Subject: Palletizing robot arm for sacks, cartons and layers

Hello,

We build packing lines and need a floor-mounted robot arm that takes goods from a conveyor and stacks them on pallets. People can't lift these loads, and our small robots are at their limit. We expect to buy 200 a year.

It must carry 300 kg, gripper included, out to 2,950 mm from its centre. At 2.2 m out, the gripper plate must work from 0.4 m to 2.0 m above the floor. Goods must stay level all the way. Pallets stand around the robot, so it must cover at least 280 degrees. A quarter swing with full load at full reach may take 2.5 s. A half turn of a 1.2 x 1.0 m layer about its own centre may take 2 s. Repeatability of ±0.5 mm is enough.

The robot gets 1.2 x 1.2 m of concrete floor. Our trucks lift 3,000 kg, so it must weigh less than that and be easy to pick up.

Our grippers fit ISO 9409-1-160-6-M10. They need two air lines at 6 bar and a signal cable. The control cabinet stands outside the fence and runs on 400 V three-phase. All lines should arrive low at the robot's back. The halls are dry and heated; IP40 will do. The robot works two shifts a day.

If power fails, the arm must hold its load where it is. If the control fails at full speed, the robot's swing, reach and lift must still be stopped.

The arm without its cabinet should cost no more than €35,000 to build.

Regards,
Purchasing, packing lines

# The design

**What 300 kg at 2.95 m asks**

The load weighs 300 × 9.81 = 2,943 N. At full reach it tilts the base with 8.7 kN m before the arm's own weight counts. Its inertia about the waist is 300 × 2.95² = 2,610 kg m²; with the arm I estimate 4,430.

**1. Four driven axes, with links to keep the load level**

Goods only have to move, stay level and turn about the vertical. That needs waist (J1), shoulder (J2), elbow (J3) and tool (J4). A serial arm with a driven wrist would put the load's whole lever on the shoulder: 2,943 N × 2.61 m = 7.7 kN m. With the elbow driven from the shoulder line through a parallelogram, J2 sees the load only at the elbow: 2,943 × 1.18 = 3.5 kN m. Two more links and a triangular plate hold the tool level without a motor. I take the links.

**2. Two arms of 1,200 mm on a shoulder 895 mm high**

The shoulder stands 340 mm ahead of the waist axis, and the tool axis 250 mm ahead of the wrist. The control keeps the arms 70 to 160° apart. At 160° the reach is 340 + 2 × 1,200 × sin 80° + 250 = 2,954 mm. At 2.2 m out, the tool face works from 0.26 m (forearm 60° down) to 2.24 m (25° up).

**3. A spring balancer for the shoulder**

J2 would have to hold about 7.9 kN m at full reach. The chosen motor and reducer give 36 N m × 171 × 0.85 = 5.23 kN m continuously. A counterweight 0.6 m behind the shoulder would need about 450 kg to close that gap. It would use up most of the margin below the trucks' 3,000 kg, and the waist would have to swing it.

Three nested springs of 68 N/mm together pull on a pin 240 mm from the shoulder. With the arm 80° forward they give 16.8 kN × 0.234 m = 3.9 kN m. The worst point is near 55° forward, where J2 still holds 4.65 kN m.

**4. Iron for most castings, aluminium for forearm and wrist**

An iron forearm would weigh about 100 kg more than the aluminium one. At 55° that adds 100 × 9.81 × 1.2 × sin 55° = 1.0 kN m, and J2 would be overloaded. Forearm and wrist housing are therefore A356. Base, turret, lower arm, crank and links are ductile iron.

**5. Drives**

| Axis | Ratio | Needed | Available |
|---|---|---|---|
| J1 | 187 | 8.2 kN m to reach 53°/s in 0.5 s | 12.25 peak |
| J2 | 171 | 4.65 to hold, 2.8 more to accelerate | 5.23 rated, 13.5 peak |
| J3 | 171 | 4.15 to hold, 2.1 more to accelerate | 5.23 rated, 13.5 peak |
| J4 | 95 | 61 kg m² × 5.24 rad/s² = 0.32 | 0.49 rated |

J1 to J3 use the same type of 7.5 kW motor, and J2 and J3 the same type of reducer. This serves the price.

At J2 and J3, 21 M12 screws on a 210 mm circle hold each output. At about 66 kN each and a friction of 0.15 they pass 21 × 66 × 0.15 × 0.105 = 22 kN m.

**6. Cables through the waist**

A motor on the waist axis would be simplest, but it blocks the way from the base. I use a hollow reducer with a tube of 98 mm bore. The motor stands 339 mm off the axis and drives through gears of 22, 47 and 110 teeth.

The harness twists 160° each way over 570 mm, or 280° a metre. That is too much for jacketed motor cable, so fine-stranded cores run there in a copper braid. Signals and air form a second bundle.

**7. Link forces and pivots**

At full reach the drive link acts only 214 mm from the elbow and pulls with about 21 kN. The crank's neck is estimated at 110 MPa then, and at 230 in a brake stop.

The tool's offset puts 2,943 × 0.25 = 736 N m into the levelling links. With the forearm 25° up, the upper link's lever shrinks to 111 mm. With the wrist's weight it then carries about 8 kN.

The passive pivots of arms and links have opposed taper bearings, set by peel shims. All the link ends use one size, 32008.

**8. Catching a runaway**

- J1: 1.9 kJ goes into a pair of pads, one on the base's post and one on a dog under the turret, which meet at ±162°. Over 26 mm that is 73 kN on average.
- J2: 750 J goes into a pad over 13 mm, 58 kN on average. If the arms straighten to 167° before that, they meet a round buffer between them; whether it stops J2 is to be tested.
- J3: upward, 570 J goes into a round buffer over 19 mm, 30 kN on average. Downward, a like buffer on the lower arm is met only when the arms fold to 24°.

These sums count only the energy of motion. A motor that still drives at its peak adds up to 13.5 / 0.243 = 56 kN at J2's pad, too much for the same 13 mm. The stops have to be worked out again with that push, and the pads enlarged or the power cut before they are struck.

**Making 200 a year**

- *Large bodies and links:* sand cast. Patterns pay at this volume, and cored shapes would take many plates and long welds. Castings need draft, chamfered bosses and 3 mm of stock on milled faces. Paired bearing seats are finished in one holding.
- *Pins and stub axles:* turned from 42CrMo4 and ground; seal lands and plain-bearing journals are induction-hardened.
- *Gears:* 16MnCr5, hobbed slightly thin because they grow in hardening; flanks are not ground.
- *Covers:* laser-cut sheet without gaskets, as IP40 asks for no seal against water. Motor hoods are sawn from an aluminium extrusion.
- *Balancer:* a welded barrel with turned parts and shot-peened springs.
- *Bought:* motors with brakes and absolute encoders, cycloidal reducers, bearings, seals, pads, plugs and clamps.

**Assembly and service**

1. Fix the waist reducer under the turret, lower both onto the base, then fit gears and cover.
2. Join lower arm and crank, and lower them between the turret's cheeks. Push in J2's reducer from outside, fit its motor adapter, whose screws also hold the reducer case, and screw its output on from inside the arm's foot. At J3, screw the output on first and tighten the case last, when the support bearing has centred it.
3. Add the shoulder motors, then forearm, stub axles, drive link and waist motor.
4. Build the wrist on a bench and hang it on; add triangle and levelling links.
5. Close the balancer in a press. A jack screw in its rear cap brings the eye to the arm's lug, and later frees the pin for service.
6. Draw in the harness, clamp and earth it, fit the covers, fill with grease and set the zeros with a gauge pin.

**Check against the brief**

| Target | Verdict |
|---|---|
| 300 kg | Met by the drives: J2 holds with 4.65 and J3 with 4.15 of 5.23 kN m at their worst angles; the structure is to be load-tested |
| 2,950 mm reach | Met: 2,954 |
| 0.4 to 2.0 m high at 2.2 m | Met: 0.26 to 2.24 |
| Load level | Met by the parallelograms: arms and levelling links all measure 1,200 mm between pivots |
| 280° | Met: 320° |
| Quarter swing in 2.5 s | Met: 90/53 + 0.5 = 2.2 s |
| Half turn in 2 s | Met: 180/150 + 0.5 = 1.7 s |
| ±0.5 mm | To be tested; the waist gears alone have at least 0.11 mm of play at the tool |
| 1.2 × 1.2 m floor | Met: 1,066 wide, about 1,062 long with fittings |
| Under 3,000 kg, easy to pick up | Mass met: 2,550 kg; the base has two fork tunnels, but balance on the forks is to be tested |
| Gripper face, air, signals | Met: threads, recess, pin hole and the rim's 200 mm outer pilot follow ISO; on a 192 mm rim, grippers that centre on the outside would have 8 mm of play; air and signals end at a bracket on the wrist |
| 400 V, lines low at the back | Met: 400 V motors; all lines enter a plate at the back, its middle 168 mm above the floor |
| IP40 | To be tested |
| Hold at power loss | Met: 72 N m brake × 171 = 12.3 kN m, more than J2 needs even without its balancer |
| Runaway stopped | Missed in part: J1, J2 and J3 upward have stops, still to be sized for motors that drive on, and tested; with the lower arm far forward, a load driven down can meet the floor before J2's front stop or the buffer for folded arms. Before release, a safety controller separate from the motion control must be added and proven to watch J2 and J3, cut their power and set the brakes while the load can still stop above the floor; the braking distance has to be worked out, and safe position sensing may add to the arm's cost |
| 200 a year, two shifts | Processes suit the volume; the life of springs, bearings and reducers is to be worked out and tested |
| €35,000 | Not costed: parts and labour have to be priced before release; shared types of motor and reducer, one bearing size for the links, and castings serve it |

**Weak spots I accept**

- J2 has only 11% in hand when holding.
- The springs work over a range of up to 390 MPa and depend on good peening.
- Several castings have heavy places behind thinner walls. They get risers or chills, and the first ones need ultrasound.
- Threads and press fits in the aluminium are sized for the metal as cast.
- No chamfer tool reaches the counterbores inside the arm's foot. Their edges and all other drilled edges between the arm's two legs are broken 0.4 mm by hand with a small rotary file before assembly; left square, they could cut whoever reaches in to set the screws.

The model still lacks the safety controller.

design.py (build123d, millimetres) builds the pieces and their assembly, and ends with product, the parts list, where each made piece names the folder of its shop programs. Its other words: bodies: what moves as one, the first standing still; joins: how the copies of a body hold; joints: a tree, each at 0 in the pose drawn; loops: pins that close a linkage; couples: gears, screws, belts and cables; springs: their two ends; order: each copy with the way it comes from, and how far; show: about six seconds of the product at work; stands: false if it is held, hung or bolted down; mounted: what a wall, door or bench holds; yearly: how many are made in a year; spec: the ratings, loads, sizes and flows of such a product; drives: what moves each axis; tools: tool points with their payload; harnesses: wires and cables with their ends, holds and runs, cut to length. Part 1 of 5:

FILE: design.py
"""Four-axis palletizing robot: 300 kg, 2950 reach. Sizes and places are in the robot's own frame: x forward, y to its left, z up."""
import math
from collections import namedtuple
from functools import cache

from build123d import *


def polar(radius, angle, about=(0, 0)):
    return about[0] + radius * math.cos(math.radians(angle)), about[1] + radius * math.sin(math.radians(angle))


def frame(at, angle=0):
    """A link's place: its pivot at (x, z), raised by an angle."""
    return Pos(at[0], 0, at[1]) * Rot(0, -angle, 0)


def facing(origin, normal, x_dir=(0, 1, 0)):
    """A place on a face; its z points out of the metal."""
    return Plane(origin, x_dir, normal).location


def side(at, y, way):
    """A place at (x, z) on a face that looks left (way 1) or right (way -1)."""
    return facing((at[0], y, at[1]), (0, way, 0), (1, 0, 0))


def level(at, z, way=1):
    """A place at (x, y) on a face that looks up (way 1) or down (way -1)."""
    return facing((*at, z), (0, 0, way), (1, 0, 0))


def slanted(at, y, angle):
    """A place at (x, z) on a face that looks along an angle in the side view."""
    x, z = polar(1, angle)
    return facing((at[0], y, at[1]), (x, 0, z))


def down(place, depth):
    return place * Pos(0, 0, -depth)


def ring(place, circle, count, start=0):
    return [place * Pos(*polar(circle / 2, start + 360 * k / count)) for k in range(count)]


def grid(place, xs, ys):
    return [place * Pos(x, y) for x in xs for y in ys]


AXIS, HERE, FLIP, BOTH = (0, 0), Location(), Rot(180, 0, 0), (1, -1)

# ---------------------------------------------------------------- skeleton
STAND = Rot(0, 0, 90)  # the robot on the floor, reaching toward +y
SHOULDER = (340, 895)
ARM_LENGTH, FOREARM_LENGTH = 1200, 1200
LEAN, RAISE = 5.5, 1  # lower arm back from upright, forearm above level
TAIL = (-463, 59)  # drive link's pin, from the elbow and from the shoulder
REAR, FRONT = (-352, 177), (440, 328)  # levelling pins, from the triangle's hub
TOOL_AXIS, TOOL_DROP = (250, 0), 243  # from the wrist pivot
TRUNNION, BALANCER_Y = (-403, 900), 153
LUG_ANGLE = 201  # the barrel slopes 12 degrees, so its dead centre lies with the arm 21 forward
LUG = polar(240, LUG_ANGLE)  # balancer pin on the arm's foot
DRIVE_LINK_Y, LEVEL_LINK_Y, TRIANGLE_Y, UPPER_LINK_Y = -100, 358, 291, 224

ELBOW = polar(ARM_LENGTH, 90 + LEAN, SHOULDER)
WRIST = polar(FOREARM_LENGTH, RAISE, ELBOW)
ARM_AT, CRANK_AT, FOREARM_AT, WRIST_AT = frame(SHOULDER, LEAN), frame(SHOULDER, RAISE), frame(ELBOW, RAISE), frame(WRIST)


def pivot(place, at):
    spot = (place * Pos(at[0], 0, at[1])).position
    return spot.X, spot.Z


CRANK_PIN, TAIL_PIN, LUG_PIN = pivot(CRANK_AT, TAIL), pivot(FOREARM_AT, TAIL), pivot(ARM_AT, LUG)
ANCHOR_PIN, REAR_PIN = pivot(frame(SHOULDER), REAR), pivot(frame(ELBOW), REAR)
FRONT_PIN, HORN_PIN = pivot(frame(ELBOW), FRONT), pivot(WRIST_AT, FRONT)
TRIANGLE_AT = frame(ELBOW) * Pos(0, TRIANGLE_Y, 0)
DRIVE_LINK_AT = frame(CRANK_PIN, LEAN) * Pos(0, DRIVE_LINK_Y, 0)
LEVEL_LINK_AT = frame(ANCHOR_PIN, LEAN) * Pos(0, LEVEL_LINK_Y, 0)
UPPER_LINK_AT = frame(FRONT_PIN, RAISE) * Pos(0, UPPER_LINK_Y, 0)
BALANCER_SPAN = math.dist(TRUNNION, LUG_PIN)
BALANCER_ANGLE = math.degrees(math.atan2(LUG_PIN[1] - TRUNNION[1], LUG_PIN[0] - TRUNNION[0]))
BALANCER_AT = slanted(TRUNNION, BALANCER_Y, BALANCER_ANGLE)  # z along the rod, x along the trunnions

# ---------------------------------------------------------------- standards
Thread = namedtuple("Thread", "pitch drill clear head key counterbore")
M = {4: Thread(0.7, 3.3, 4.5, 7, 3, 8), 5: Thread(0.8, 4.2, 5.5, 8.5, 4, 10), 6: Thread(1, 5, 6.6, 10, 5, 11),
     8: Thread(1.25, 6.8, 9, 13, 6, 15), 10: Thread(1.5, 8.5, 11, 16, 8, 18), 12: Thread(1.75, 10.2, 13.5, 18, 10, 20),
     16: Thread(2, 14, 17.5, 24, 14, 26), 24: Thread(3, 21, 25, 36, 19, 44)}  # ISO 261, ISO 273, ISO 4762
Taper = namedtuple("Taper", "bore od width cone cup cone_corner cup_corner roller count angle lean apex slant")
B32008 = Taper(40, 68, 19, 19, 14.5, 1, 1, 6.6, 22, 13.856, 12.358, -114.304, 126.157)  # ISO 355, by the data sheets
B30210 = Taper(50, 90, 21.75, 20, 17, 1.5, 1.5, 9.4, 20, 15.996, 14.12, -127.99, 143.474)
B30214 = Taper(70, 125, 26.25, 24, 21, 2, 1.5, 12.9, 20, 15.996, 14.144, -179.922, 199.5)
Bearing = namedtuple("Bearing", "bore od width")
B6205, B6011, B6016 = Bearing(25, 52, 15), Bearing(55, 90, 18), Bearing(80, 125, 22)  # ISO 15
STOCK = 3  # left on cast faces for machining
DRAFT = 2
BREAK, DEBURR = 1, 0.4  # chamfers: round a casting's milled face, and on other cut edges
PRESSURE_ANGLE, BACKLASH = 20, 0.06  # of all gears; what each tooth is thinner at least, once it is hardened
QUENCH_GROWTH = 0.001  # the share of its size by which hardening swells a gear at most
LEAD = 0.8  # lead-in chamfers
BORED = 0.07  # a milled seat over the pilot of a motor or reducer
FINE = 0.02  # the same, where the seat is finished in line with another
SNUG, SHRUNK = 0.04, 0.08  # interference of small pins and tubes, and of large ones
SLIP, PLAY, TIGHT, SEAT_FIT = 0.04, 0.2, 0.06, 0.016  # on the diameter of a pilot, a cap's spigot, a pressed pin or cup and a bearing's seat (ISO 286 m5)

# ---------------------------------------------------------------- machined features
Seat = namedtuple("Seat", "place d depth cored lead lined", defaults=(0, LEAD, False))  # a round bore or recess; lined: finished in one holding with its fellow
Spot = namedtuple("Spot", "place d cored height", defaults=(0, STOCK))  # a round face, cleared of what stands on it
Flat = namedtuple("Flat", "place shape")  # a face of any outline
Drilled = namedtuple("Drilled", "place d depth reamed", defaults=(False,))
Tapped = namedtuple("Tapped", "place size depth fine", defaults=(0,))  # fine: its pitch, if not coarse
Counterbore = namedtuple("Counterbore", "place d depth")  # sunk with a long flat drill
Slotted = namedtuple("Slotted", "place d depth length")  # a hole drawn out along x
Mouth = namedtuple("Mouth", "place d lead", defaults=(DEBURR,))  # the broken edge of a hole that a hand meets
PORT = (10, 1, 8)  # diameter, pitch and length of DIN 906 plugs: like grease fittings they seal in their taper thread, and need no face
ZERO_PIN = 10  # a gauge pin of this size passes a reamed hole in each of two links when their axis stands at zero, as drawn
TRUNK, BRANCH, LEAD_PAIR = 35, 22, 18  # cable bundles: all cables, those to the wrist, the two of one motor or either half of the trunk
CLIP_FOOT = 9  # from a bundle to the screw of its clamp
SADDLE = ((0,), [way * (TRUNK / 2 + CLIP_FOOT) for way in (-1, 1)])  # the two screws of a trunk clamp


def pitch_of(hole):
    return hole.fine or M[hole.size].pitch


def tap_drill(hole):
    return hole.size - hole.fine if hole.fine else M[hole.size].drill


def drill_depth(hole):
    return hole.depth + 3 * pitch_of(hole)


def grease_port(place, wall=12):
    return Tapped(place, PORT[0], wall, PORT[1])


def grease_way(place, depth):
    """A drilling with a port at its mouth."""
    return [Drilled(place, 8, depth), grease_port(place)]


def nipple_port(place, wall):
    """For a grease nipple DIN 71412 A M6."""
    return [Drilled(place, 4, wall), Tapped(place, 6, 7)]


def earth_point(place):
    """A ring lug's place. No mill reaches it, so it is masked from the paint and scraped bright at assembly"""
    return Tapped(place, 6, 14)


def counterbored(places, size, through, sunk, edge=0):
    wide = M[size].counterbore
    return [cut for p in places for cut in [Drilled(p, M[size].clear, through), Seat(p, wide, sunk, lead=0)] + [Mouth(p, wide, edge)] * bool(edge)]


def slot_plan(slot):
    return wrap(*[(way * (slot.length - slot.d) / 2, 0, slot.d / 2) for way in BOTH]).face()


def tooling(places, depth, sunk=8, wide=20):
    """Holes by which a casting is screwed to the machine's table, sunk under a face that is milled"""
    return [cut for p in places for cut in [Drilled(p, wide, sunk)] * bool(sunk) + [Drilled(down(p, sunk), 9, depth - sunk)]]


def turned(profile):
    """A solid about z from its half section (radius, z)."""
    with BuildPart() as solid:
        with BuildSketch(Plane.XZ):
            with BuildLine():
                Polyline(*profile, close=True)
            make_face()
        revolve(axis=Axis.Z)
    return solid.part


def removed(cut):
    """The metal that a machined feature takes away."""
    point = math.tan(math.radians(31))  # a drill's 118 degree point
    if isinstance(cut, Flat):
        return Solid.extrude(cut.shape.face(), (0, 0, STOCK + 1)).moved(cut.place)
    if isinstance(cut, Slotted):
        return Solid.extrude(slot_plan(cut), (0, 0, cut.depth + 1)).moved(down(cut.place, cut.depth))
    if isinstance(cut, Spot):
        half = [(0, 0), (cut.d / 2, 0), (cut.d / 2, cut.height + 1), (0, cut.height + 1)]
    elif isinstance(cut, Seat):
        mouth = [(cut.d / 2 + cut.lead, 0)] if cut.lead else []
        half = [(0, 0), *mouth, (cut.d / 2, -cut.lead), (cut.d / 2, -cut.depth), (0, -cut.depth)]
    elif isinstance(cut, Mouth):
        half = [(0, 0), (cut.d / 2 + cut.lead, 0), (cut.d / 2 - cut.lead, -2 * cut.lead), (0, -2 * cut.lead)]
    elif isinstance(cut, Counterbore):
        half = [(0, 1), (cut.d / 2, 1), (cut.d / 2, -cut.depth), (0, -cut.depth)]
    elif isinstance(cut, Drilled):
        half = [(0, 1), (cut.d / 2, 1), (cut.d / 2, -cut.depth), (0, -cut.depth - point * cut.d / 2)]
    else:
        major, core, deep = cut.size / 2, tap_drill(cut) / 2, drill_depth(cut)
        half = [(0, 1), (major, 1), (major, -cut.depth), (core, -cut.depth), (core, -deep), (0, -deep - point * core)]
    return turned(half).moved(cut.place)


def machine(cuts):
    """Cuts faces, seats and holes out of the part that is being built."""
    for kind in (Flat, Spot, Seat, Slotted, Counterbore, Drilled, Tapped, Mouth):
        if tools := [removed(cut) for cut in cuts if isinstance(cut, kind)]:
            add(tools, mode=Mode.SUBTRACT)


# ---------------------------------------------------------------- sketches and cast forms
def wrap(*circles):
    """An outline drawn anticlockwise round circles (x, y, radius); a negative radius is a hollow."""
    ways = [math.atan2(b[1] - a[1], b[0] - a[0]) + math.asin((a[2] - b[2]) / math.dist(a[:2], b[:2]))
            for a, b in zip(circles, circles[1:] + circles[:1])]

    def touch(circle, way):
        return circle[0] + circle[2] * math.sin(way), circle[1] - circle[2] * math.cos(way)

    with BuildSketch() as shape:
        with BuildLine():
            for k, circle in enumerate(circles):
                if circle[2]:
                    sweep = (ways[k] - ways[k - 1]) % math.copysign(math.tau, circle[2])
                    ThreePointArc(*[touch(circle, ways[k - 1] + sweep * part) for part in (0, 0.5, 1)])
                Line(touch(circle, ways[k]), touch(circles[(k + 1) % len(circles)], ways[k]))
        make_face()
    return shape.sketch


def outline(*corners):
    """A polygon through corners (x, y, corner radius)."""
    circles = []
    for before, (x, y, radius), after in zip(corners[-1:] + corners[:-1], corners, corners[1:] + corners[:1]):
        come, go = math.atan2(y - before[1], x - before[0]), math.atan2(after[1] - y, after[0] - x)
        turn = (go - come + math.pi) % math.tau - math.pi
        radius = math.copysign(radius, turn)
        circles.append((*polar(radius / math.cos(turn / 2), math.degrees(come + turn / 2) + 90, (x, y)), radius))
    return wrap(*circles)


def oblong(x0, x1, y0, y1, radius=0):
    return outline((x0, y0, radius), (x1, y0, radius), (x1, y1, radius), (x0, y1, radius))


def square(across, radius):
    return oblong(-across / 2, across / 2, -across / 2, across / 2, radius)


def disc(at, radius):
    with BuildSketch() as shape:
        with Locations(at):
            Circle(radius)
    return shape.sketch


def prism(shape, plane, depth, edge=0):
    with BuildPart() as solid:
        with BuildSketch(plane):
            add(shape)
        extrude(amount=depth)
        if edge:
            ends = solid.faces().filter_by(plane)
            fillet(ends.edges(), edge)
    return solid.part


def across(shape, y0, y1, edge=0):
    """A side view (x, z), from y0 to y1."""
    return prism(shape, Plane.XZ.offset(-max(y0, y1)), abs(y1 - y0), edge)


def upright(shape, z0, z1, edge=0):
    """A plan (x, y), from z0 to z1."""
    return prism(shape, Plane.XY.offset(z0), z1 - z0, edge)


def lengthwise(shape, x0, x1, edge=0):
    """An end view (y, z), from x0 to x1."""
    return prism(shape, Plane.YZ.offset(x0), x1 - x0, edge)


def boss(place, d, back, proud=STOCK, edge=0):
    """A round boss that ends at a place, with its stock."""
    return upright(disc(AXIS, d / 2), -back, proud, edge).moved(place)


def broken(part, way=(0, 0, 1)):
    """A cast body whose furthest face one way is chamfered deeper than its stock, so that milling leaves no square edge."""
    with BuildPart() as solid:
        add(part)
        chamfer(solid.faces().group_by(Axis((0, 0, 0), way))[-1].edges(), STOCK + BREAK)
    return solid.part


def faced_boss(place, d, back):
    return broken(boss(HERE, d, back)).moved(place)


def lofted(*plans):
    """A body through plans (z, shape)."""
    with BuildPart() as solid:
        for z, shape in plans:
            with BuildSketch(Plane.XY.offset(z)):
                add(shape)
        loft(ruled=True)
    return solid.part


def drafted(shape, y, depth, edge, angle=DRAFT):
    """A side view that narrows from y over a depth (+ to the left), its far edge rounded."""
    with BuildPart() as solid:
        with BuildSketch(Plane.XZ):
            add(shape)
        extrude(amount=abs(depth))
        draft(solid.faces().filter_by(Plane.XZ, reverse=True), Plane.XZ, angle)
        if edge:
            fillet(solid.faces().sort_by(Axis.Y)[0].edges(), edge)
    return (solid.part.mirror(Plane.XZ) if depth > 0 else solid.part).moved(Pos(0, y, 0))


def blended(part, radius, where=lambda spot: True):
    """A casting with its sharp edges and inside corners rounded, wherever the radius has room."""
    def sharp(solid):
        faces = {}
        for face in solid.faces():
            for edge in face.edges():
                faces.setdefault(edge, []).append(face)
        return [edge for edge, pair in faces.items() if len(pair) == 2 and edge.length > 2 * radius and where(edge @ 0.5)
                and pair[0].normal_at(edge @ 0.5).get_angle(pair[1].normal_at(edge @ 0.5)) > 25]

    solid = part.solid()
    for edge in sorted(sharp(solid), key=lambda e: (-round(e.length), *(round(v) for v in e @ 0.5))):
        if edge in set(solid.edges()):
            try:
                solid = solid.fillet(radius, [edge]).solid()
            except Exception:  # no room for the radius: the edge stays sharp
                continue
    return solid


def stepped(*steps, bore=(), edge=LEAD):
    """The half section of a turned piece: steps (diameter, from z, to z) outside and in its bore, free corners chamfered."""
    def flank(rows, out):
        points = []
        for k, (d, z0, z1) in enumerate(rows):
            for z, way, other in ((z0, 1, k - 1), (z1, -1, k + 1)):
                free = d and (other in (-1, len(rows)) or out * (d - rows[other][0]) > 3 * edge)
                points += [(d / 2 - out * edge, z), (d / 2, z + way * edge)][::way] if free else [(d / 2, z)]
        return points

    return flank(steps, 1) + flank(bore or [(0, steps[0][1], steps[-1][2])], -1)[::-1]


def thinning(module, teeth):
    """What the hob takes off a tooth: its backlash, and what the quench gives back, as no flank is ground afterwards"""
    return round(BACKLASH + QUENCH_GROWTH * module * teeth * math.tan(math.radians(PRESSURE_ANGLE)), 2)


def gear_outline(module, teeth):
    """Involute teeth as hobbed, one of them on +x."""
    pitch, pressure = module * teeth / 2, math.radians(PRESSURE_ANGLE)
    base, root, tip = pitch * math.cos(pressure), pitch - 1.25 * module, pitch + module

    def half(radius):
        roll = math.acos(min(base / radius, 1))
        return math.degrees((math.pi * module / 2 - thinning(module, teeth)) / (2 * pitch) + math.tan(pressure) - pressure - math.tan(roll) + roll)

    start = max(base, root)
    with BuildLine() as tooth:
        for way in BOTH:
            ThreePointArc(*[polar(r, way * half(r)) for r in (start, (start + tip) / 2, tip)])
            if start > root:
                Line(polar(root, way * half(root)), polar(start, way * half(start)))
        Line(polar(tip, -half(tip)), polar(tip, half(tip)))
        Line(polar(root, half(root)), polar(root, 360 / teeth - half(root)))
    with BuildSketch() as shape:
        add(Face(Wire([edge.moved(Rot(0, 0, 360 * k / teeth)) for k in range(teeth) for edge in tooth.edges().sort_by(Axis.Y)])))
    return shape.sketch


Cap = namedtuple("Cap", "od rim crown crown_height bearing spigot recess screw count circle screw_length")
LINK_CAP = Cap(108, 9, 72, 5, B32008, 10, 18, 5, 6, 92, 16)
HUB_CAP = Cap(136, 10, 90, 5, B30210, 8, 19, 6, 8, 114, 16)
WRIST_CAP = Cap(148, 10, 108, 5, B30210, 39, 0, 6, 8, 130, 16)
ELBOW_CAP = Cap(190, 14, 136, 10, B30214, 64, 0, 8, 6, 166, 20)
TRUNNION_CAP = Cap(146, 10, 104, 3, None, 46, 0, 6, 6, 128, 16)
EYE_HALF, EYE_RADIUS = 32, 57  # levelling links and triangle
DRIVE_EYE_HALF, FORK_INNER, FORK_OUTER = 30, 36, 74  # from the drive link's middle
PIN_SEAT, PIN_HEAD, GAP = 45, 8, 3  # levelling pins; GAP lies between a link and what carries it
Pin = namedtuple("Pin", "grip head circle count")
LEVEL_PIN, FRONT_STUD, HORN_STUD = Pin(2 * EYE_HALF, 76, 60, 6), Pin(2 * EYE_HALF, 110, 94, 4), Pin(46, 76, 60, 6)
WASHER, PIN_SHORT = 5, 0.1  # a pin ends short of its cones, so that the washer clamps them
# Each shim is sold 0.7 thicker than its nominal gap, and is peeled in layers of 0.05 until its pair of taper bearings has 0.05 of preload.
# Aluminium forks spring under their bearings' thrust, and are set further: 0.15 at the elbow and the forearm's tail, 0.4 at the wrist.
SHIM, SHIM_SOLD = 0.8, 1.5
HUB_RIB = (80, 27, 32)  # bore and depths of the rib between the triangle's cups, which stand back to back to take its tilt
DRIVE_SEAT = 42
HUB_HALF, EAR_INNER, ELBOW_OUTER, WRIST_OUTER = 140, 143, 208, 183
# Elbow and wrist turn on flanged stub axles, which are piloted in the fork's ears and screwed to them. The cups sit against shoulders in the forearm.
# The right elbow takes 21 kN at rest and 36 moving: 17 MPa on the aluminium, and 3 kN m on a flange that would lift at 6.5.
Stub = namedtuple("Stub", "cap outer spigot seal seat relief inner")  # seat: depth of the cup's back; relief: room for a puller behind it; inner: the leg's face
ELBOW_SEAL, WRIST_SEAL, RELIEF_DEPTH = (100, 125, 12), (70, 90, 10), 5  # DIN 3760
ELBOW_STUB, WRIST_STUB = Stub(ELBOW_CAP, ELBOW_OUTER, 125, ELBOW_SEAL, 42, 112, 54), Stub(WRIST_CAP, WRIST_OUTER, 80, WRIST_SEAL, 35, 80, 87)


def cap_holes(place, cap):
    return ring(place, cap.circle, cap.count, 180 / cap.count)


def cap_threads(place, cap):
    return [Tapped(p, cap.screw, cap.screw_length) for p in cap_holes(place, cap)]


def pin_holes(place, pin):
    return ring(place, pin.circle, pin.count)


def pin_seat(place, pin, face):
    """Where a levelling pin's head bears and its shank passes."""
    return [Spot(place, face, PIN_SEAT - 9), Seat(place, PIN_SEAT, pin.grip, PIN_SEAT - 9), *[Tapped(p, 5, 16) for p in pin_holes(place, pin)]]


def bearing_eye(place, cap, seal, face):
    """An eye for two opposed bearings and a lip seal, bored from the cap's side."""
    deep = cap.spigot + 2 * cap.bearing.width
    return [Spot(place, face, seal - 9), Spot(down(place, 2 * EYE_HALF) * FLIP, face, seal - 9), Seat(place, cap.bearing.od, deep, seal - 9),
            Seat(down(place, deep), seal, 2 * EYE_HALF - deep, seal - 9, 0), *cap_threads(place, cap)]


def bearing_ear(place, cap, bore, thick, face, cored=0):
    """A fork's ear, bored through in line with the other: for one bearing and its seal, or for a stub axle."""
    return [Spot(place, face, cored), Seat(place, bore, thick + 1, cored, lined=True), *cap_threads(place, cap)]


def stub_ear(place, stub, face):
    return bearing_ear(place, stub.cap, stub.spigot + FINE, stub.outer - EAR_INNER, face, stub.spigot - 8)


def cup_depth(stub):
    """From the ear's face to the back of the cup."""
    return stub.outer - HUB_HALF + stub.seat


def cone_depth(stub):
    return cup_depth(stub) - stub.cap.bearing.width


# ---------------------------------------------------------------- drives (insides
Motor = namedtuple("Motor", "flange plate stack brake length cap spigot circle screw shaft shaft_length key centre")
BIG = Motor(180, 20, 255, 352, 404, 92, 114.3, 200, 12, 35, 79, (10, 8, 56), (12, 28))  # 180 servo flange, DIN 6885 key, DIN 332 D centre thread
SMALL = Motor(130, 12, 150, 186, 226, 88, 110, 145, 8, 22, 45, (6, 6, 32), (8, 19))  # 130 servo flange, DIN 6885 key, DIN 332 D centre thread
KEYWAY_PLAY = 0.07  # the hubs' keyways are D10, the sliding fit of DIN 6885
SPIGOT, SHAFT_STEP = 3, 5  # from a motor's flange face to its spigot's end and its shaft's shoulder
Bolts = namedtuple("Bolts", "circle count start size length")

J1_FOOT, J1_FACE, J1_TOP, J1_GEAR = 290, 435, 450, 496  # heights: carrier, case flange, pilot, centre gear
J1_FLANGE, J1_BODY, J1_PILOT, J1_SLEEVE = 520, 440, 200, 130
J1_CARRIER_BOLTS, J1_CASE_BOLTS, J1_GEAR_BOLTS = Bolts(280, 12, 15, 16, 150), Bolts(480, 18, 10, 12, 45), Bolts(154, 6, 0, 8, 45)
WAIST_MODULE, WAIST_TEETH, WAIST_FACE = 3, (110, 47, 22), 30  # centre gear, idler, pinion
WAIST_BEARING = 242  # direction of the gear train from the axis
IDLER = polar(WAIST_MODULE * (WAIST_TEETH[0] + WAIST_TEETH[1]) / 2, WAIST_BEARING)
WAIST_PINION = polar(WAIST_MODULE * (WAIST_TEETH[1] + WAIST_TEETH[2]) / 2, WAIST_BEARING, IDLER)
WAIST_MOTOR_Z = 665
WAIST_MOTOR_AT = level(WAIST_PINION, WAIST_MOTOR_Z) * Rot(0, 0, -98)
TUBE, TUBE_SEAL = 110, (110, 130, 12)
J1_DRAIN = (150, 0)  # old grease leaves through the carrier, between the O-rings under it

FOOT_Y, CHEEK_INNER, CHEEK_OUTER, CASE_Y, ADAPTER_Y = 212, 230, 352, 322, 358
J2_FLANGE, J2_BODY, J2_PILOT, J2_SEAL = 370, 310, 170, (60, 80, 8)
J2_CASE_BOLTS, J2_CARRIER_BOLTS = Bolts(340, 24, 7.5, 12, 90), Bolts(210, 21, 90, 12, 45)
CRANK_CLOCK = Rot(0, 0, 180 + LEAN - RAISE)  # at zero the crank's screws stand in line with those of the arm's foot
HEAD_SUNK = 13  # of the M12 screws
DRAIN_PIPE, DRAIN_HOLE = (14, 120, 6), 22  # key, length and bore of the pipe by which old grease leaves each carrier, and the hole that passes it
ADAPTER_DISC, ADAPTER_LENGTH = 44, 122
ADAPTER_AT = {1: side(SHOULDER, ADAPTER_Y, 1) * Rot(0, 0, 126), -1: side(SHOULDER, -ADAPTER_Y, -1) * Rot(0, 0, -135)}
SHOULDER_MOTOR_AT = {way: down(place, -ADAPTER_LENGTH) for way, place in ADAPTER_AT.items()}

J4_FACE, J4_OUTPUT, J4_GEAR, J4_DECK = -160, -210, -138, -92  # from the wrist pivot
J4_CASE, J4_BODY, J4_PILOT, J4_SLEEVE, J4_SEAL = 222, 176, 80, 48, (35, 52, 7)
J4_CASE_BOLTS, J4_CARRIER_BOLTS, J4_GEAR_BOLTS = Bolts(202, 8, 41.5, 8, 60), Bolts(128, 6, 15, 12, 40), Bolts(68, 4, 0, 6, 20)
WRIST_MODULE, WRIST_TEETH, WRIST_FACE, WRIST_BEARING = 2, (76, 26), 18, -64
WRIST_PINION = polar(WRIST_MODULE * sum(WRIST_TEETH) / 2, WRIST_BEARING, TOOL_AXIS)
WRIST_MOTOR = level(WRIST_PINION, J4_DECK) * Rot(0, 0, 180)
J4_DRAIN = (64, 20)  # radius and angle at which old grease leaves through carrier and tool flange


def bolt_ring(place, bolts):
    return ring(place, *bolts[:3])


def motor_holes(place, motor):
    return ring(place, motor.circle, 4, 45)


# ---------------------------------------------------------------- base
BASE_TOP, BASE_WALL, FOOT_TOP, BASE_UNDER = 308, 38, 42, 22
BASE_PLANS = ((FOOT_TOP - 4, 260, 476, 524), (BASE_TOP, 180, 368, 460))  # z, x at the corners, x in the middle, half width
FOOT_PLAN = ((186, 533, 6), (186, 450, 20), (400, 236, 20), (486, 236, 6), (486, 402, 20), (345, 533, 20))
BOX_BACK, BOX_HALF, BOX_UNDER, BASE_RIB = -553, 243, 28, 30
FORK_TUNNEL = ((284, 192, 16), (470, 192, 16), (448, 282, 16), (284, 282, 16))
TUNNEL_PANEL, PANEL_DEPTH = ((272, 39, 0), (512, 39, 0), (451, 296, 22), (272, 296, 22)), 8
RING_RADIUS, RING_TOP, WELL_RADIUS, DECK_UNDER = 268, 396, 234, 242
ANCHORS, DOWEL_HOLE, FLOOR_DOWEL = ((442, 326), (362, 452)), (406, 388), 20  # two M24 anchors and a dowel in each foot
QUARTERS = [(a, b) for a in BOTH for b in BOTH]
ANCHOR_HOLES = [level((a * x, b * y), FOOT_TOP - 3) for a, b in QUARTERS for x, y in ANCHORS]
PLATE_AT = facing((BOX_BACK, 0, (BASE_TOP + BOX_UNDER) / 2), (-1, 0, 0), (0, -1, 0))
PLATE_HOLES = ((-231, 0, 231), (-126, 126))
POST_BACK, POST_HALF, POST_TOP = -380, 30, 428  # J1's stop post is cast in one with the ring and the deck
Pad = namedtuple("Pad", "length width height screw holes")
POST_PAD, DOG_PAD = Pad(80, 50, 16, 5, ((-26, 26), (0,))), Pad(80, 50, 36, 6, ((-26, 26), (0,)))
STOP_PAD, HORN_PAD, BUFFER = Pad(64, 56, 30, 6, ((-18, 18), (0,))), Pad(52, 40, 22, 6, ((-15, 15), (0,))), (50, 36, 8)
POST_BUFFERS = [side((-332, 401), way * POST_HALF, way) for way in BOTH]
J1_ZERO, ZERO_LUG = (-390, 0), (-406, -368, -12, 12, 4)  # the gauge pin is pushed up through the base's lug into the turret's
ZERO_LUG_HEIGHT, POINTER_GAP, POINTER_HOLES = 36, 2, ((-5, 5), (0,))
J1_POINTER = facing((ZERO_LUG[0], 0, 402), (-1, 0, 0))
BASE_FLOOR = BOX_UNDER + BASE_WALL
BASE_CLIP_FEET, BASE_EARTH = [level((-300, y), BASE_FLOOR) for y in (-20, -120)], level((-450, -70), BASE_FLOOR)  # reached through the box
BASE_DRAIN, DRAIN_SUNK = facing((230, 0, 266), (1, 0, 0)), 52
BATTERY_AT, BATTERY_HOLES = PLATE_AT * Pos(160, 0), ((-36, 36), (-66, 66))  # on the back of the connector plate
DOWEL_HOLES = [level((a * DOWEL_HOLE[0], b * DOWEL_HOLE[1]), FOOT_TOP) for a, b in QUARTERS]
BASE_CUTS = [
    *[Flat(level((a * 336, b * 385), 0, -1), square(320, 10)) for a, b in QUARTERS],
    Spot(level(AXIS, J1_FOOT), 372, J1_PILOT - 8), Seat(level(AXIS, J1_FOOT), J1_PILOT + BORED, 12, J1_PILOT - 8),
    *[Tapped(p, 16, 32) for p in bolt_ring(level(AXIS, J1_FOOT), J1_CARRIER_BOLTS)],
    *[cut for p in ANCHOR_HOLES for cut in (Spot(p, M[24].counterbore), Drilled(p, M[24].clear, FOOT_TOP - 3))],
    *[Mouth(down(p, -3), M[24].counterbore, BREAK) for p in ANCHOR_HOLES],
    *[cut for p in DOWEL_HOLES for cut in (Drilled(p, FLOOR_DOWEL, FOOT_TOP), Mouth(p, FLOOR_DOWEL, BREAK))],
    *[Tapped(p, POST_PAD.screw, 12) for pad in POST_BUFFERS for p in grid(pad, *POST_PAD.holes)],
    Drilled(level(J1_ZERO, POST_TOP), ZERO_PIN, ZERO_LUG_HEIGHT + 3, True), *[Tapped(p, 4, 8) for p in grid(J1_POINTER, *POINTER_HOLES)],
    Drilled(level(J1_DRAIN, J1_FOOT), 10, J1_FOOT - BASE_DRAIN.position.Z + 4),
    Drilled(down(BASE_DRAIN, -DRAIN_SUNK), 20, DRAIN_SUNK), *grease_way(BASE_DRAIN, BASE_DRAIN.position.X - J1_DRAIN[0]),
    *[Tapped(p, 5, 12) for p in grid(PLATE_AT, *PLATE_HOLES)], *[Tapped(p, 6, 14) for p in BASE_CLIP_FEET], earth_point(BASE_EARTH)]


def base_body(inset, below=0):
    """The flared body: bowed in front and behind, flat at the sides."""
    with BuildPart() as body:
        for (z, corner, middle, half), drop in zip(BASE_PLANS, (below, inset)):
            x, y = corner - 0.6 * inset, half - inset
            with BuildSketch(Plane.XY.offset(z - drop)):
                with BuildLine():
                    for way in BOTH:
                        ThreePointArc((way * x, -way * y), (way * (middle - inset), 0), (way * x, way * y))
                        Line((way * x, way * y), (-way * x, way * y))
                make_face()
        loft(ruled=True)
    return body.part


@cache
def base_casting():
    with BuildPart() as room:  # hollow from below, round the tunnels, the reducer's well and four ribs
        add(base_body(BASE_WALL, 30))
        add(lengthwise(oblong(BASE_WALL - BOX_HALF, BOX_HALF - BASE_WALL, BOX_UNDER + BASE_WALL, BASE_TOP - BASE_WALL, 16), BOX_BACK - 5, -250))
        for way in BOTH:
            add(lengthwise(oblong(way * 262, way * 560, 160, 330, 24), -500, 500), mode=Mode.SUBTRACT)
            for x in (-110, 110):
                add(lengthwise(outline((way * 130, 300, 0), (way * 130, 230, 0), (way * 540, 30, 0), (way * 540, 300, 0)), x - BASE_RIB / 2, x + BASE_RIB / 2),
                    mode=Mode.SUBTRACT)
        add(upright(disc(AXIS, RING_RADIUS - 8), DECK_UNDER, RING_TOP, 16), mode=Mode.SUBTRACT)
        add(upright(oblong(248, 560, -136, 136, 30), 154, 340, 12), mode=Mode.SUBTRACT)
        add(upright(oblong(-500, -270, -140, 0, 20), -20, BASE_FLOOR), mode=Mode.SUBTRACT)  # a shelf for the trunk's clamps
    with BuildPart() as panels:  # sunk between rims, round the mouths of the tunnels
        add([lengthwise(outline(*[(way * y, z, r) for y, z, r in TUNNEL_PANEL]), -500, 500) for way in BOTH])
        add(base_body(PANEL_DEPTH), mode=Mode.SUBTRACT)
    with BuildPart() as skin:
        add(base_body(0))
        add(lengthwise(oblong(-BOX_HALF, BOX_HALF, BOX_UNDER, BASE_TOP), BOX_BACK, -200))
        add(upright(oblong(RING_RADIUS + 14, 600, -120, 120, 24), 172, 400), mode=Mode.SUBTRACT)
        for way in BOTH:
            add(lengthwise(outline(*[(way * y, z, r) for y, z, r in FORK_TUNNEL]), -500, 500), mode=Mode.SUBTRACT)
    with BuildPart() as casting:
        add(blended(skin.part, 5, lambda p: p.Z > FOOT_TOP and p.X > BOX_BACK + 1))
        add(panels.part, mode=Mode.SUBTRACT)
        add(upright(outline(*[(a * x, b * y, r) for a, b in ((1, 1), (-1, 1), (-1, -1), (1, -1)) for x, y, r in FOOT_PLAN[-2:][::a * b]]),
                    -STOCK - 8, FOOT_TOP, 4))
        add(upright(square(1200, 0), -20, -STOCK), mode=Mode.SUBTRACT)
        add([upright(oblong(-x, x, -y, y), -20, BASE_UNDER) for x, y in ((FOOT_PLAN[0][0], 600), (600, FOOT_PLAN[3][1]))], mode=Mode.SUBTRACT)
        chamfer(casting.edges().group_by(Axis.Z)[0], STOCK + BREAK)
        chamfer(casting.edges().group_by(Axis.X)[0], BREAK)
        add(turned([(0, BASE_TOP - 2), (RING_RADIUS + 12, BASE_TOP - 2), (RING_RADIUS, BASE_TOP + 12),
                    (RING_RADIUS, RING_TOP - 3), (RING_RADIUS - 3, RING_TOP), (0, RING_TOP)]))
        add(lofted(*[(z, oblong(POST_BACK - flare, -WELL_RADIUS - 10, -POST_HALF - flare, POST_HALF + flare, 4 + flare))
                     for z, flare in ((BASE_TOP - 1, 7), (BASE_TOP + 6, 0), (POST_TOP, 0))]))
        add(upright(disc(AXIS, RING_RADIUS + 4), RING_TOP, 500), mode=Mode.SUBTRACT)
        add(upright(oblong(*ZERO_LUG), POST_TOP - ZERO_LUG_HEIGHT, POST_TOP))
        add(room.part, mode=Mode.SUBTRACT)
        add(upright(disc(AXIS, WELL_RADIUS), J1_FOOT - 6, 500, 10), mode=Mode.SUBTRACT)
        add(boss(level(AXIS, J1_FOOT), 364, 12))
        add(upright(disc(AXIS, J1_PILOT / 2 - 4), 200, 400), mode=Mode.SUBTRACT)
    return casting.part


def make_base():
    with BuildPart() as base:
        add(base_casting())
        machine(BASE_CUTS)
    return base.part


# ---------------------------------------------------------------- turret
TURRET_HALF, TURRET_WALL, TURRET_FLOOR, CHEEK_RADIUS = 332, 42, 475, 205
TURRET_PLANS = ((J1_FACE, -378, 288, 320), (775, -446, 509, 60), (1215, -534, 795, 60))  # z, back, front, rear corner radius
TURRET_SIDE = ((-560, 400, 0), (640, 400, 0), (640, 770, 0), (470, 770, 0), (300, 1060, 0), (130, 1040, 120), (-34, 1162, 62),
               (-150, 1006, 160), (-290, 962, 200), (-390, 980, 0), (-560, 900, 0))
LEFT_RIM, RIGHT_RIM = 600, 542
WALL_POCKETS = (  # pocket, and the window in it
    (((-268, 838, 36), (58, 750, 36), (136, 918, 36), (-160, 990, 36), (-268, 924, 30)),
     ((-226, 874, 16), (24, 810, 20), (66, 900, 16), (-152, 954, 20))),
    (((-358, 746, 44), (-152, 484, 50), (-62, 484, 44), (48, 730, 44), (-292, 822, 44)),
     ((-272, 722, 16), (-112, 528, 28), (-26, 700, 20), (-236, 758, 16))))
CHEEK_SLOTS = (((46, 492, 16), (150, 492, 16), (228, 682, 18), (146, 716, 18)), ((222, 492, 10), (256, 492, 10), (388, 660, 16), (296, 672, 16)))
EAR_HALF, EAR_RADIUS, TRUNNION_SEAT, TRUNNION_CORE = 23, 90, 60, 52
EAR_LEAN, EAR_POCKET = 0.22, 50
EAR_POCKETS = [[(x - EAR_LEAN * (z - TURRET_FLOOR), z, 9) for x, z in ((back, low), (back + EAR_POCKET, low), (back + EAR_POCKET, high), (back, high))]
               for back in (-340, -279) for low, high in ((506, 664), (678, 810))]
TRUNNION_FACES = [side(TRUNNION, BALANCER_Y + way * (BALANCER_Y + EAR_HALF), way) * Rot(0, 0, 30) for way in BOTH]
ANCHOR_FACE = side(ANCHOR_PIN, TRIANGLE_Y - EYE_HALF, -1)
GEAR_FLOOR, GEAR_RIM, GEAR_CASE, PINION_CASE = 488, 535, 200, 111
COVER_HOLES = [polar(186, WAIST_BEARING + a) for a in (60, 100, 140, 180, 220, 260, 300)] + [polar(99, WAIST_BEARING + a, WAIST_PINION) for a in (-70, 20)]
COVER_HOLES += [polar(110, WAIST_BEARING + 110, WAIST_PINION)] + [polar(127, WAIST_BEARING + way * 90, IDLER) for way in BOTH]
DOWEL, COVER_DOWELS = (8, 20), [polar(186, WAIST_BEARING + 160), polar(99, WAIST_BEARING - 25, WAIST_PINION)]  # ISO 2338
# The dowel by the pinion places the cover. The far one only clocks it: it stands in a slot that lies along the line between them
DOWEL_SLOT, DOWEL_LINE = 9, math.degrees(math.atan2(COVER_DOWELS[1][1] - COVER_DOWELS[0][1], COVER_DOWELS[1][0] - COVER_DOWELS[0][0]))
# At full speed and load J2 brings 750 J and J3 570. At 18 MPa on average a pad takes the one in 13 of the 20 that it stands over its screws,
# and a buffer the other in 19 of 24. Each is struck flat, on its whole face.
STOP_RADIUS, STOP_Y, STOP_ANGLES, CRANK_OVERRUN = 243, -263, (143.5, -8.5), 26
SHOULDER_STOPS = [down(slanted(polar(STOP_RADIUS, angle, SHOULDER), STOP_Y, angle - way * 90), STOP_PAD.height) for angle, way in zip(STOP_ANGLES, BOTH)]
STOP_LUG = STOP_PAD.length / 2
# At full speed and reach J1 brings 1.9 kJ: the two pads that meet give 26 of their 52 at 18 MPa on average, and pass 180 kN at most.
WAIST_STOP, DOG_UNDER, DOG_ROOT, DOG_HALF, DOG_RIB = 162, 372, 431, 55, 26  # the dog hangs from a shelf and two ribs at the turret's front
DOG_BUFFERS = [Rot(0, 0, -way * WAIST_STOP) * down(pad, -POST_PAD.height - DOG_PAD.height) * FLIP for pad, way in zip(POST_BUFFERS, BOTH)]
DOG_PLAN = [(*tuple((pad * Pos(x, 0)).position)[:2], 3) for pad, way in zip(DOG_BUFFERS, BOTH) for x in (-46, 46)[::way]]
DOG_SIDE = ((272, DOG_ROOT, 0), (388, DOG_ROOT, 6), (388, 470, 30), (340, 540, 0), (272, 470, 0))
J2_ZERO, J2_ZERO_Y, J2_ZERO_TOP = (0, 226), (-339, -299), 1136  # on the arm; the turret's block
J2_POINTER = level((pivot(ARM_AT, J2_ZERO)[0], J2_ZERO_Y[1] - 31), J2_ZERO_TOP)
J2_ZERO_BLOCK = ((-36, 1080), (36, 1080), (18, J2_ZERO_TOP), (-18, J2_ZERO_TOP))
CRANK_STOP = level((-324, -164), 532)
TURRET_CLIP_POSTS = [level((196, 130), TURRET_FLOOR + 14), level((196, -130), TURRET_FLOOR + 14)]
TURRET_EARTH = level((226, 0), TURRET_FLOOR + 14)


def struck(seat):
    """The face that meets the buffer on a seat."""
    return down(seat, -BUFFER[1]) * FLIP


def gear_case(more=0):
    return wrap((*AXIS, GEAR_CASE + more), (*WAIST_PINION, PINION_CASE + more))


def cheek_cuts(way):
    face, flange = side(SHOULDER, way * CHEEK_OUTER, way), down(ADAPTER_AT[way], ADAPTER_Y - CASE_Y)
    return [Spot(face, 2 * CHEEK_RADIUS + 4, J2_FLANGE - 6), Seat(face, J2_FLANGE + 2, CHEEK_OUTER - CASE_Y - STOCK, J2_FLANGE - 6),
            Spot(flange, J2_FLANGE + 2, J2_BODY - 8), Seat(flange, J2_BODY + FINE, 44, J2_BODY - 8, lined=True),
            *[Tapped(p, 12, 26) for p in bolt_ring(flange, J2_CASE_BOLTS)]]


TURRET_CUTS = [
    Spot(level(AXIS, J1_FACE, -1), J1_FLANGE + 16, J1_BODY - 8), Seat(level(AXIS, J1_FACE, -1), J1_BODY + BORED, 18, J1_BODY - 8),
    *[Tapped(p, 12, 26) for p in bolt_ring(level(AXIS, J1_FACE, -1), J1_CASE_BOLTS)],
    Flat(level(AXIS, GEAR_RIM), gear_case(1)), *[Tapped(level(at, GEAR_RIM), 8, 18) for at in COVER_HOLES],
    Spot(level(IDLER, GEAR_FLOOR + 2), 56), Seat(level(IDLER, GEAR_FLOOR + 2), B6205.bore, 18),
    Drilled(level(J1_ZERO, J1_FACE, -1), ZERO_PIN, 16, True), Drilled(side(pivot(ARM_AT, J2_ZERO), J2_ZERO_Y[0], -1), ZERO_PIN, 40, True),
    *[Tapped(p, 4, 6) for p in grid(J2_POINTER, *POINTER_HOLES)], earth_point(TURRET_EARTH),
    *[Drilled(level(at, GEAR_RIM), DOWEL[0], 12, True) for at in COVER_DOWELS], *cheek_cuts(1), *cheek_cuts(-1),
    *[cut for p in TRUNNION_FACES for cut in (Spot(p, 152, TRUNNION_CORE, 8), Seat(p, TRUNNION_SEAT, 2 * EAR_HALF + 1, TRUNNION_CORE, lined=True),
                                              *cap_threads(p, TRUNNION_CAP))],
    Spot(down(ANCHOR_FACE, LEVEL_PIN.grip) * FLIP, 104, PIN_SEAT - 8),
    Seat(down(ANCHOR_FACE, LEVEL_PIN.grip) * FLIP, PIN_SEAT, LEVEL_PIN.grip + 1, PIN_SEAT - 8),
    Spot(ANCHOR_FACE, LEVEL_PIN.head + 8, PIN_SEAT - 8), *[Tapped(p, 5, 16) for p in pin_holes(ANCHOR_FACE, LEVEL_PIN)],
    *[Tapped(p, pad.screw, 10) for pad, places in ((STOP_PAD, SHOULDER_STOPS), (DOG_PAD, DOG_BUFFERS)) for at in places for p in grid(at, *pad.holes)],
    Tapped(CRANK_STOP, 8, 16), *[Tapped(p, 6, 14) for p in TURRET_CLIP_POSTS]]


TURRET_TOOLING = [*tooling([level(at, TURRET_FLOOR) for at in ((-250, 150), (-290, -70), (-130, 255), (205, 215), (205, -215), (110, 262))],
                           TURRET_FLOOR - J1_FACE + STOCK, 0),  # they drain the tub
                  *tooling([side((x, 480), way * DOG_HALF, way) for x in (338, 366) for way in BOTH], DOG_RIB, 0),
                  *tooling([side(pivot(ARM_AT, J2_ZERO), J2_ZERO_Y[1], 1), side((-408, 730), EAR_HALF + 4, 1),
                            side((562, 800), STOP_Y + STOP_LUG, 1), side((-352, 636), EAR_HALF, 1)], 80, 0)]


def turret_body(inset):
    half = TURRET_HALF - inset
    return lofted(*[(z, outline((back + inset, -half, r - inset), (front - inset, -half, 60 - inset),
                                (front - inset, half, 60 - inset), (back + inset, half, r - inset)))
                    for z, back, front, r in TURRET_PLANS])

@cache
def turret_casting():
    inner = TURRET_HALF - TURRET_WALL
    with BuildPart() as room:
        add(turret_body(TURRET_WALL))
        add(upright(square(1400, 0), 400, TURRET_FLOOR), mode=Mode.SUBTRACT)
    with BuildPart() as tub:
        add(turret_body(0))
        add(across(outline(*TURRET_SIDE), -400, 400), mode=Mode.INTERSECT)
        add(room.part, mode=Mode.SUBTRACT)
        # scallops on both sides of the middle ear, and the saddle between the cheeks
        add(lengthwise(outline((14, 1300, 0), (28, LEFT_RIM, 85), (inner - 1, LEFT_RIM, 0), (inner - 1, 1300, 0)), -600, -200), mode=Mode.SUBTRACT)
        add(across(outline((-600, LEFT_RIM, 0), (-276, LEFT_RIM, 42), (-440, 830, 0), (-440, 1100, 0), (-600, 1100, 0)), 150, 400), mode=Mode.SUBTRACT)
        add(lengthwise(outline((-14, 1300, 0), (-28, RIGHT_RIM, 75), (-400, RIGHT_RIM, 0), (-400, 1300, 0)), -600, -150), mode=Mode.SUBTRACT)
        add(across(outline((-300, RIGHT_RIM, 0), (22, RIGHT_RIM, 80), (104, 1000, 20), (212, 1000, 0), (212, 1300, 0), (-300, 1300, 0)), -400, -120),
            mode=Mode.SUBTRACT)
        add(lengthwise(oblong(-237, 237, 640, 1400, 90), 250, 700), mode=Mode.SUBTRACT)
        add([lengthwise(oblong(way * 50, way * 148, 540, 600, 22), 230, 600) for way in BOTH], mode=Mode.SUBTRACT)
        add([across(outline(*slot), way * 270, way * 400) for slot in CHEEK_SLOTS for way in BOTH], mode=Mode.SUBTRACT)
        for pocket, window in WALL_POCKETS:
            add(across(outline(*pocket), TURRET_HALF - 16, 400), mode=Mode.SUBTRACT)
            add(across(outline(*window), 225, 400), mode=Mode.SUBTRACT)
        add(across(outline((-220, 1034, 0), (146, 944, 20), (230, 1100, 0), (0, 1250, 0)), TURRET_HALF - 18, 400), mode=Mode.SUBTRACT)
    with BuildPart() as ear:
        add(across(wrap((*TRUNNION, EAR_RADIUS), (-520, 760, -70), (-366, 470, 0), (-212, 470, 0)), -EAR_HALF - STOCK, EAR_HALF, 7))
        add([across(outline(*pocket), -60, -8, 5) for pocket in EAR_POCKETS], mode=Mode.SUBTRACT)
    with BuildPart() as casting:
        add(blended(tub.part, 6))
        add(ear.part)
        add(across(disc(TRUNNION, EAR_RADIUS), 2 * BALANCER_Y - EAR_HALF, TURRET_HALF + 4, 7))
        add(across(disc(ANCHOR_PIN, 57), TRIANGLE_Y - EYE_HALF, inner + 10))
        add([boss(down(ANCHOR_FACE, LEVEL_PIN.grip) * FLIP, 96, 20), boss(ANCHOR_FACE, LEVEL_PIN.head + 4, 10)])
        for way in BOTH:
            add(across(disc(SHOULDER, CHEEK_RADIUS), way * CHEEK_INNER, way * (CHEEK_OUTER + STOCK), 9))
        for stop, way in zip(SHOULDER_STOPS, BOTH):
            add(lengthwise(outline((-way * 60, 0, 0), (way * 34, 0, 4), (way * 34, -28, 20), (-way * 130, -134, 0)), -STOP_LUG - 2, STOP_LUG, 3).moved(stop))
        add(across(disc(polar(216, 162, SHOULDER), 17), -286, -200, 5), mode=Mode.SUBTRACT)  # cores the rear stop
        add(across(outline(*[(J2_POINTER.position.X + x, z, 5) for x, z in J2_ZERO_BLOCK]), *J2_ZERO_Y, 4))
        add(upright(gear_case(), GEAR_FLOOR - 22, GEAR_RIM + STOCK, 3))
        add(upright(gear_case(3), GEAR_RIM + STOCK, 700), mode=Mode.SUBTRACT)
        add([across(outline(*DOG_SIDE), way * (DOG_HALF - DOG_RIB), way * DOG_HALF) for way in BOTH])
        add([across(oblong(280, 386, DOG_ROOT, DOG_ROOT + 32, 4), 10 - DOG_HALF, DOG_HALF - 10), upright(outline(*DOG_PLAN), DOG_UNDER, DOG_ROOT + 2)])
        add(upright(oblong(ZERO_LUG[0] + POINTER_GAP, *ZERO_LUG[1:]), J1_FACE, J1_FACE + 24))
        add(boss(CRANK_STOP, BUFFER[0] + 10, 0, 30), mode=Mode.SUBTRACT)
        add([boss(CRANK_STOP, BUFFER[0] + 4, 60, 0), *[boss(p, 30, 24, 0) for p in TURRET_CLIP_POSTS], boss(TURRET_EARTH, 24, 24, 0)])
        add([upright(disc(AXIS, 172), 400, 600), upright(gear_case(-32), TURRET_FLOOR + 4, 600, 5), across(disc(ANCHOR_PIN, PIN_SEAT / 2 - 4), 200, 400),
             across(disc(TRUNNION, TRUNNION_CORE / 2), -50, 400)], mode=Mode.SUBTRACT)
        add(boss(level(IDLER, GEAR_FLOOR + 2), 52, 14))
        add(turned([(172, J1_FACE - STOCK), (J1_FLANGE / 2 + 4, J1_FACE - STOCK), (J1_FLANGE / 2 + 4, J1_FACE + 4), (172, J1_FACE + 4)]))
        add(upright(disc(AXIS, J1_BODY / 2 - STOCK), 400, J1_FACE + 19), mode=Mode.SUBTRACT)
        for way in BOTH:
            step = CASE_Y - CHEEK_OUTER
            add(turned([(0, 10), (J2_FLANGE / 2 - 3, 10), (J2_FLANGE / 2 - 3, step + STOCK), (J2_BODY / 2 - 4, step + STOCK), (J2_BODY / 2 - 4, step - 42),
                        (J2_BODY / 2 + 5, step - 42), (J2_BODY / 2 + 5, -130), (0, -130)]).moved(side(SHOULDER, way * CHEEK_OUTER, way)), mode=Mode.SUBTRACT)
    return casting.part


def make_turret():
    with BuildPart() as turret:
        add(turret_casting())
        machine(TURRET_CUTS + TURRET_TOOLING)
    return turret.part


# ---------------------------------------------------------------- lower arm (z from the shoulder to the elbow)
ARM_HALF, ARM_BACK, ARM_FRONT, ARM_WALL, FOOT_RADIUS = 194, -48, 170, 16, 195
ARM_TOP = (0, ARM_LENGTH)
ARM_SIDE = ((ARM_FRONT - 40, 40, 40), (ARM_FRONT - 620, 900, 620), (*ARM_TOP, 106), (ARM_BACK - 180, 1010, -180), (ARM_BACK - 150, 290, -150), (-110, 70, 45))
FOOT_LEFT, FOOT_RIGHT, FOOT_RING = 80, -128, -168
FOOT_HOLES = [p * FLIP for p in bolt_ring(side(AXIS, FOOT_LEFT, 1), J2_CARRIER_BOLTS)]
FOOT_WEB, LEFT_LEG_ROOM = 112, ((-46, 208, 12), (*AXIS, -200), (140, 162, 12), (140, 260, 12), (-18, 260, 12))
RIGHT_LEG_ROOM = ((-12, 220, 12), (*AXIS, -207), (140, 170, 12), *LEFT_LEG_ROOM[3:])
FORK_FLOOR, LUG_RADIUS, LUG_GAP, LUG_WIDTH, EYE_ROOM = 1052, 46, 50, 106, 182
HATCH_AT, HATCH, HATCH_HOLES = slanted((ARM_BACK - 4, 600), 0, 180), (160, 200, 38), ((-62, 62), (-82, 82))
FOOT_COVER_AT, FOOT_COVER, FOOT_COVER_HOLES = side(AXIS, FOOT_LEFT, -1), 60, ((-21, 21), (-21, 21))  # over the plug of J2's drain
ARM_STOPS = [slanted((ARM_BACK - 8, z), -88, 180) for z in (335, 958)]
FOLDED, STRETCHED = 24, 167  # angles between the two arms at which these buffers are met
STOP_BLOCK, STOP_BLOCK_END = ((-45, 212, 4), (45, 212, 4), (57.5, 271, 4), (-57.5, 271, 4)), -295
STOP_RIB = (ARM_BACK + 8, ARM_FRONT - 8, 8 - ARM_HALF, -110, 6)  # inside the arm, behind the block
SUPPORT_BOLTS, SUPPORT_FLANGE, SUPPORT_THICK, SUPPORT_CORE = Bolts(136, 8, 22.5, 10, 25), 164, 16, 104
SUPPORT_RECESS, RECESS_RADIUS, SUPPORT_PILOT = side(AXIS, FOOT_RING + 13, -1), 139, 7
SUPPORT_AT = down(SUPPORT_RECESS, SUPPORT_PILOT)
FOOT_COUNTERBORE = 25  # the thinnest drill that reaches the foot through the right leg
ELBOW_FACES = [side(ARM_TOP, way * ELBOW_OUTER, way) for way in BOTH]
LUG_FACE, LUG_CROSS, LUG_LAND = side(LUG, BALANCER_Y - LUG_WIDTH / 2, -1), 14, 42  # a screw crosses lug and pin so far from this face and the axis
LUG_SCREW = slanted(polar(LUG_LAND, LUG_ANGLE, LUG), LUG_FACE.position.Y + LUG_CROSS, LUG_ANGLE)
J3_ZERO, J3_ZERO_Y, J3_ZERO_TOP = (0, 130), (-ARM_HALF + 2, -160), 150  # on the forearm; the arm's block
J3_ZERO_AT = frame(ARM_TOP, RAISE - LEAN)
J3_POINTER = J3_ZERO_AT * level((0, J3_ZERO_Y[0] + 9), J3_ZERO_TOP + 1)
ARM_CLIP_POSTS = [side((36, 150), FOOT_LEFT, -1), slanted((ARM_FRONT - ARM_WALL - 12, 600), 18, 180), side((34, 1072), EAR_INNER, -1)]
ARM_EARTH = ARM_CLIP_POSTS[1] * Pos(-52, 0)
NECK_ROOM = ((-130, 120, 0), (10, 120, 0), (-62, 276, 0), (-130, 276, 0))  # the crank's neck passes here as the arms fold
ARM_CUTS = [
    Spot(side(AXIS, FOOT_Y, 1), 2 * FOOT_RADIUS + 4, 160), Seat(side(AXIS, FOOT_Y, 1), J2_PILOT + FINE, 6, 160, lined=True),
    # holes in the right leg pass the counterbore for the foot's screws, and the crank's screws with their driver
    *[Counterbore(down(p, SUPPORT_RECESS.position.Y - FOOT_LEFT), FOOT_COUNTERBORE + 0.5, 28) for p in FOOT_HOLES],
    *[cut for p in FOOT_HOLES for cut in (Counterbore(p, FOOT_COUNTERBORE, HEAD_SUNK),
                                          Drilled(down(p, FOOT_Y - FOOT_LEFT) * FLIP, M[12].clear, FOOT_Y - FOOT_LEFT - HEAD_SUNK))],
    *[Drilled(p, 22, FOOT_WEB - FOOT_LEFT) for p in ring(side(AXIS, FOOT_WEB, 1), 110, 6)],
    Drilled(side(AXIS, FOOT_WEB, 1), DRAIN_HOLE, FOOT_WEB - FOOT_LEFT), *[Tapped(p, 5, 12) for p in grid(FOOT_COVER_AT, *FOOT_COVER_HOLES)],
    Seat(side(LUG, FOOT_Y - 6, 1), 40, LUG_WIDTH),
    Drilled(LUG_SCREW, M[8].clear, LUG_LAND + 22), Tapped(down(LUG_SCREW, LUG_LAND + 22), 8, 21),
    Seat(SUPPORT_RECESS, SUPPORT_FLANGE + FINE, SUPPORT_PILOT, SUPPORT_FLANGE - 8, lined=True), Spot(SUPPORT_AT, SUPPORT_FLANGE - 12, SUPPORT_CORE),
    *[Tapped(p, 10, 27) for p in bolt_ring(SUPPORT_AT, SUPPORT_BOLTS)],
    Drilled(side(J2_ZERO, STOP_BLOCK_END, -1), ZERO_PIN, 20, True), Drilled(J3_ZERO_AT * side(J3_ZERO, J3_ZERO_Y[0], -1), ZERO_PIN, 34, True),
    *[Tapped(p, 4, 8) for p in grid(J3_POINTER, *POINTER_HOLES)],
    *[cut for p in ELBOW_FACES for cut in stub_ear(p, ELBOW_STUB, 206)],
    *[Tapped(p, 5, 10) for p in grid(HATCH_AT, *HATCH_HOLES)], *[Tapped(p, 8, 16) for p in ARM_STOPS],
    *[Tapped(p, 6, 14) for p in ARM_CLIP_POSTS], earth_point(ARM_EARTH)]
ARM_TOOLING = [*tooling([side(polar(81, angle, ARM_TOP), way * ELBOW_OUTER, way) for angle in (120, 300) for way in BOTH], ELBOW_OUTER - EAR_INNER),
               *tooling([side(polar(146, angle), y, 1) for angle in (0, 180, 270) for y in (FOOT_WEB, FOOT_RIGHT)], FOOT_RIGHT - FOOT_RING, 0)]
# No chamfer tool reaches between the foot's two legs, so these edges are broken by hand with a small rotary file
LEG_EDGES = [Mouth(p, d) for d, places in (
    (FOOT_COUNTERBORE, FOOT_HOLES), (FOOT_COUNTERBORE + 0.5, [down(p, FOOT_RIGHT - FOOT_LEFT) * FLIP for p in FOOT_HOLES]),
    (22, [down(p, FOOT_WEB - FOOT_LEFT) * FLIP for p in ring(side(AXIS, FOOT_WEB, 1), 110, 6)]), (DRAIN_HOLE, [FOOT_COVER_AT]),
    (SUPPORT_BOLTS.size, [down(p, FOOT_RIGHT - SUPPORT_AT.position.Y) * FLIP for p in bolt_ring(SUPPORT_AT, SUPPORT_BOLTS)]),
    (9, [side(polar(146, angle), y, way) for angle in (0, 180, 270) for y, way in ((FOOT_LEFT, -1), (FOOT_RIGHT, 1))]),
    (5, grid(FOOT_COVER_AT, *FOOT_COVER_HOLES)), (6, ARM_CLIP_POSTS[:1])) for p in places]
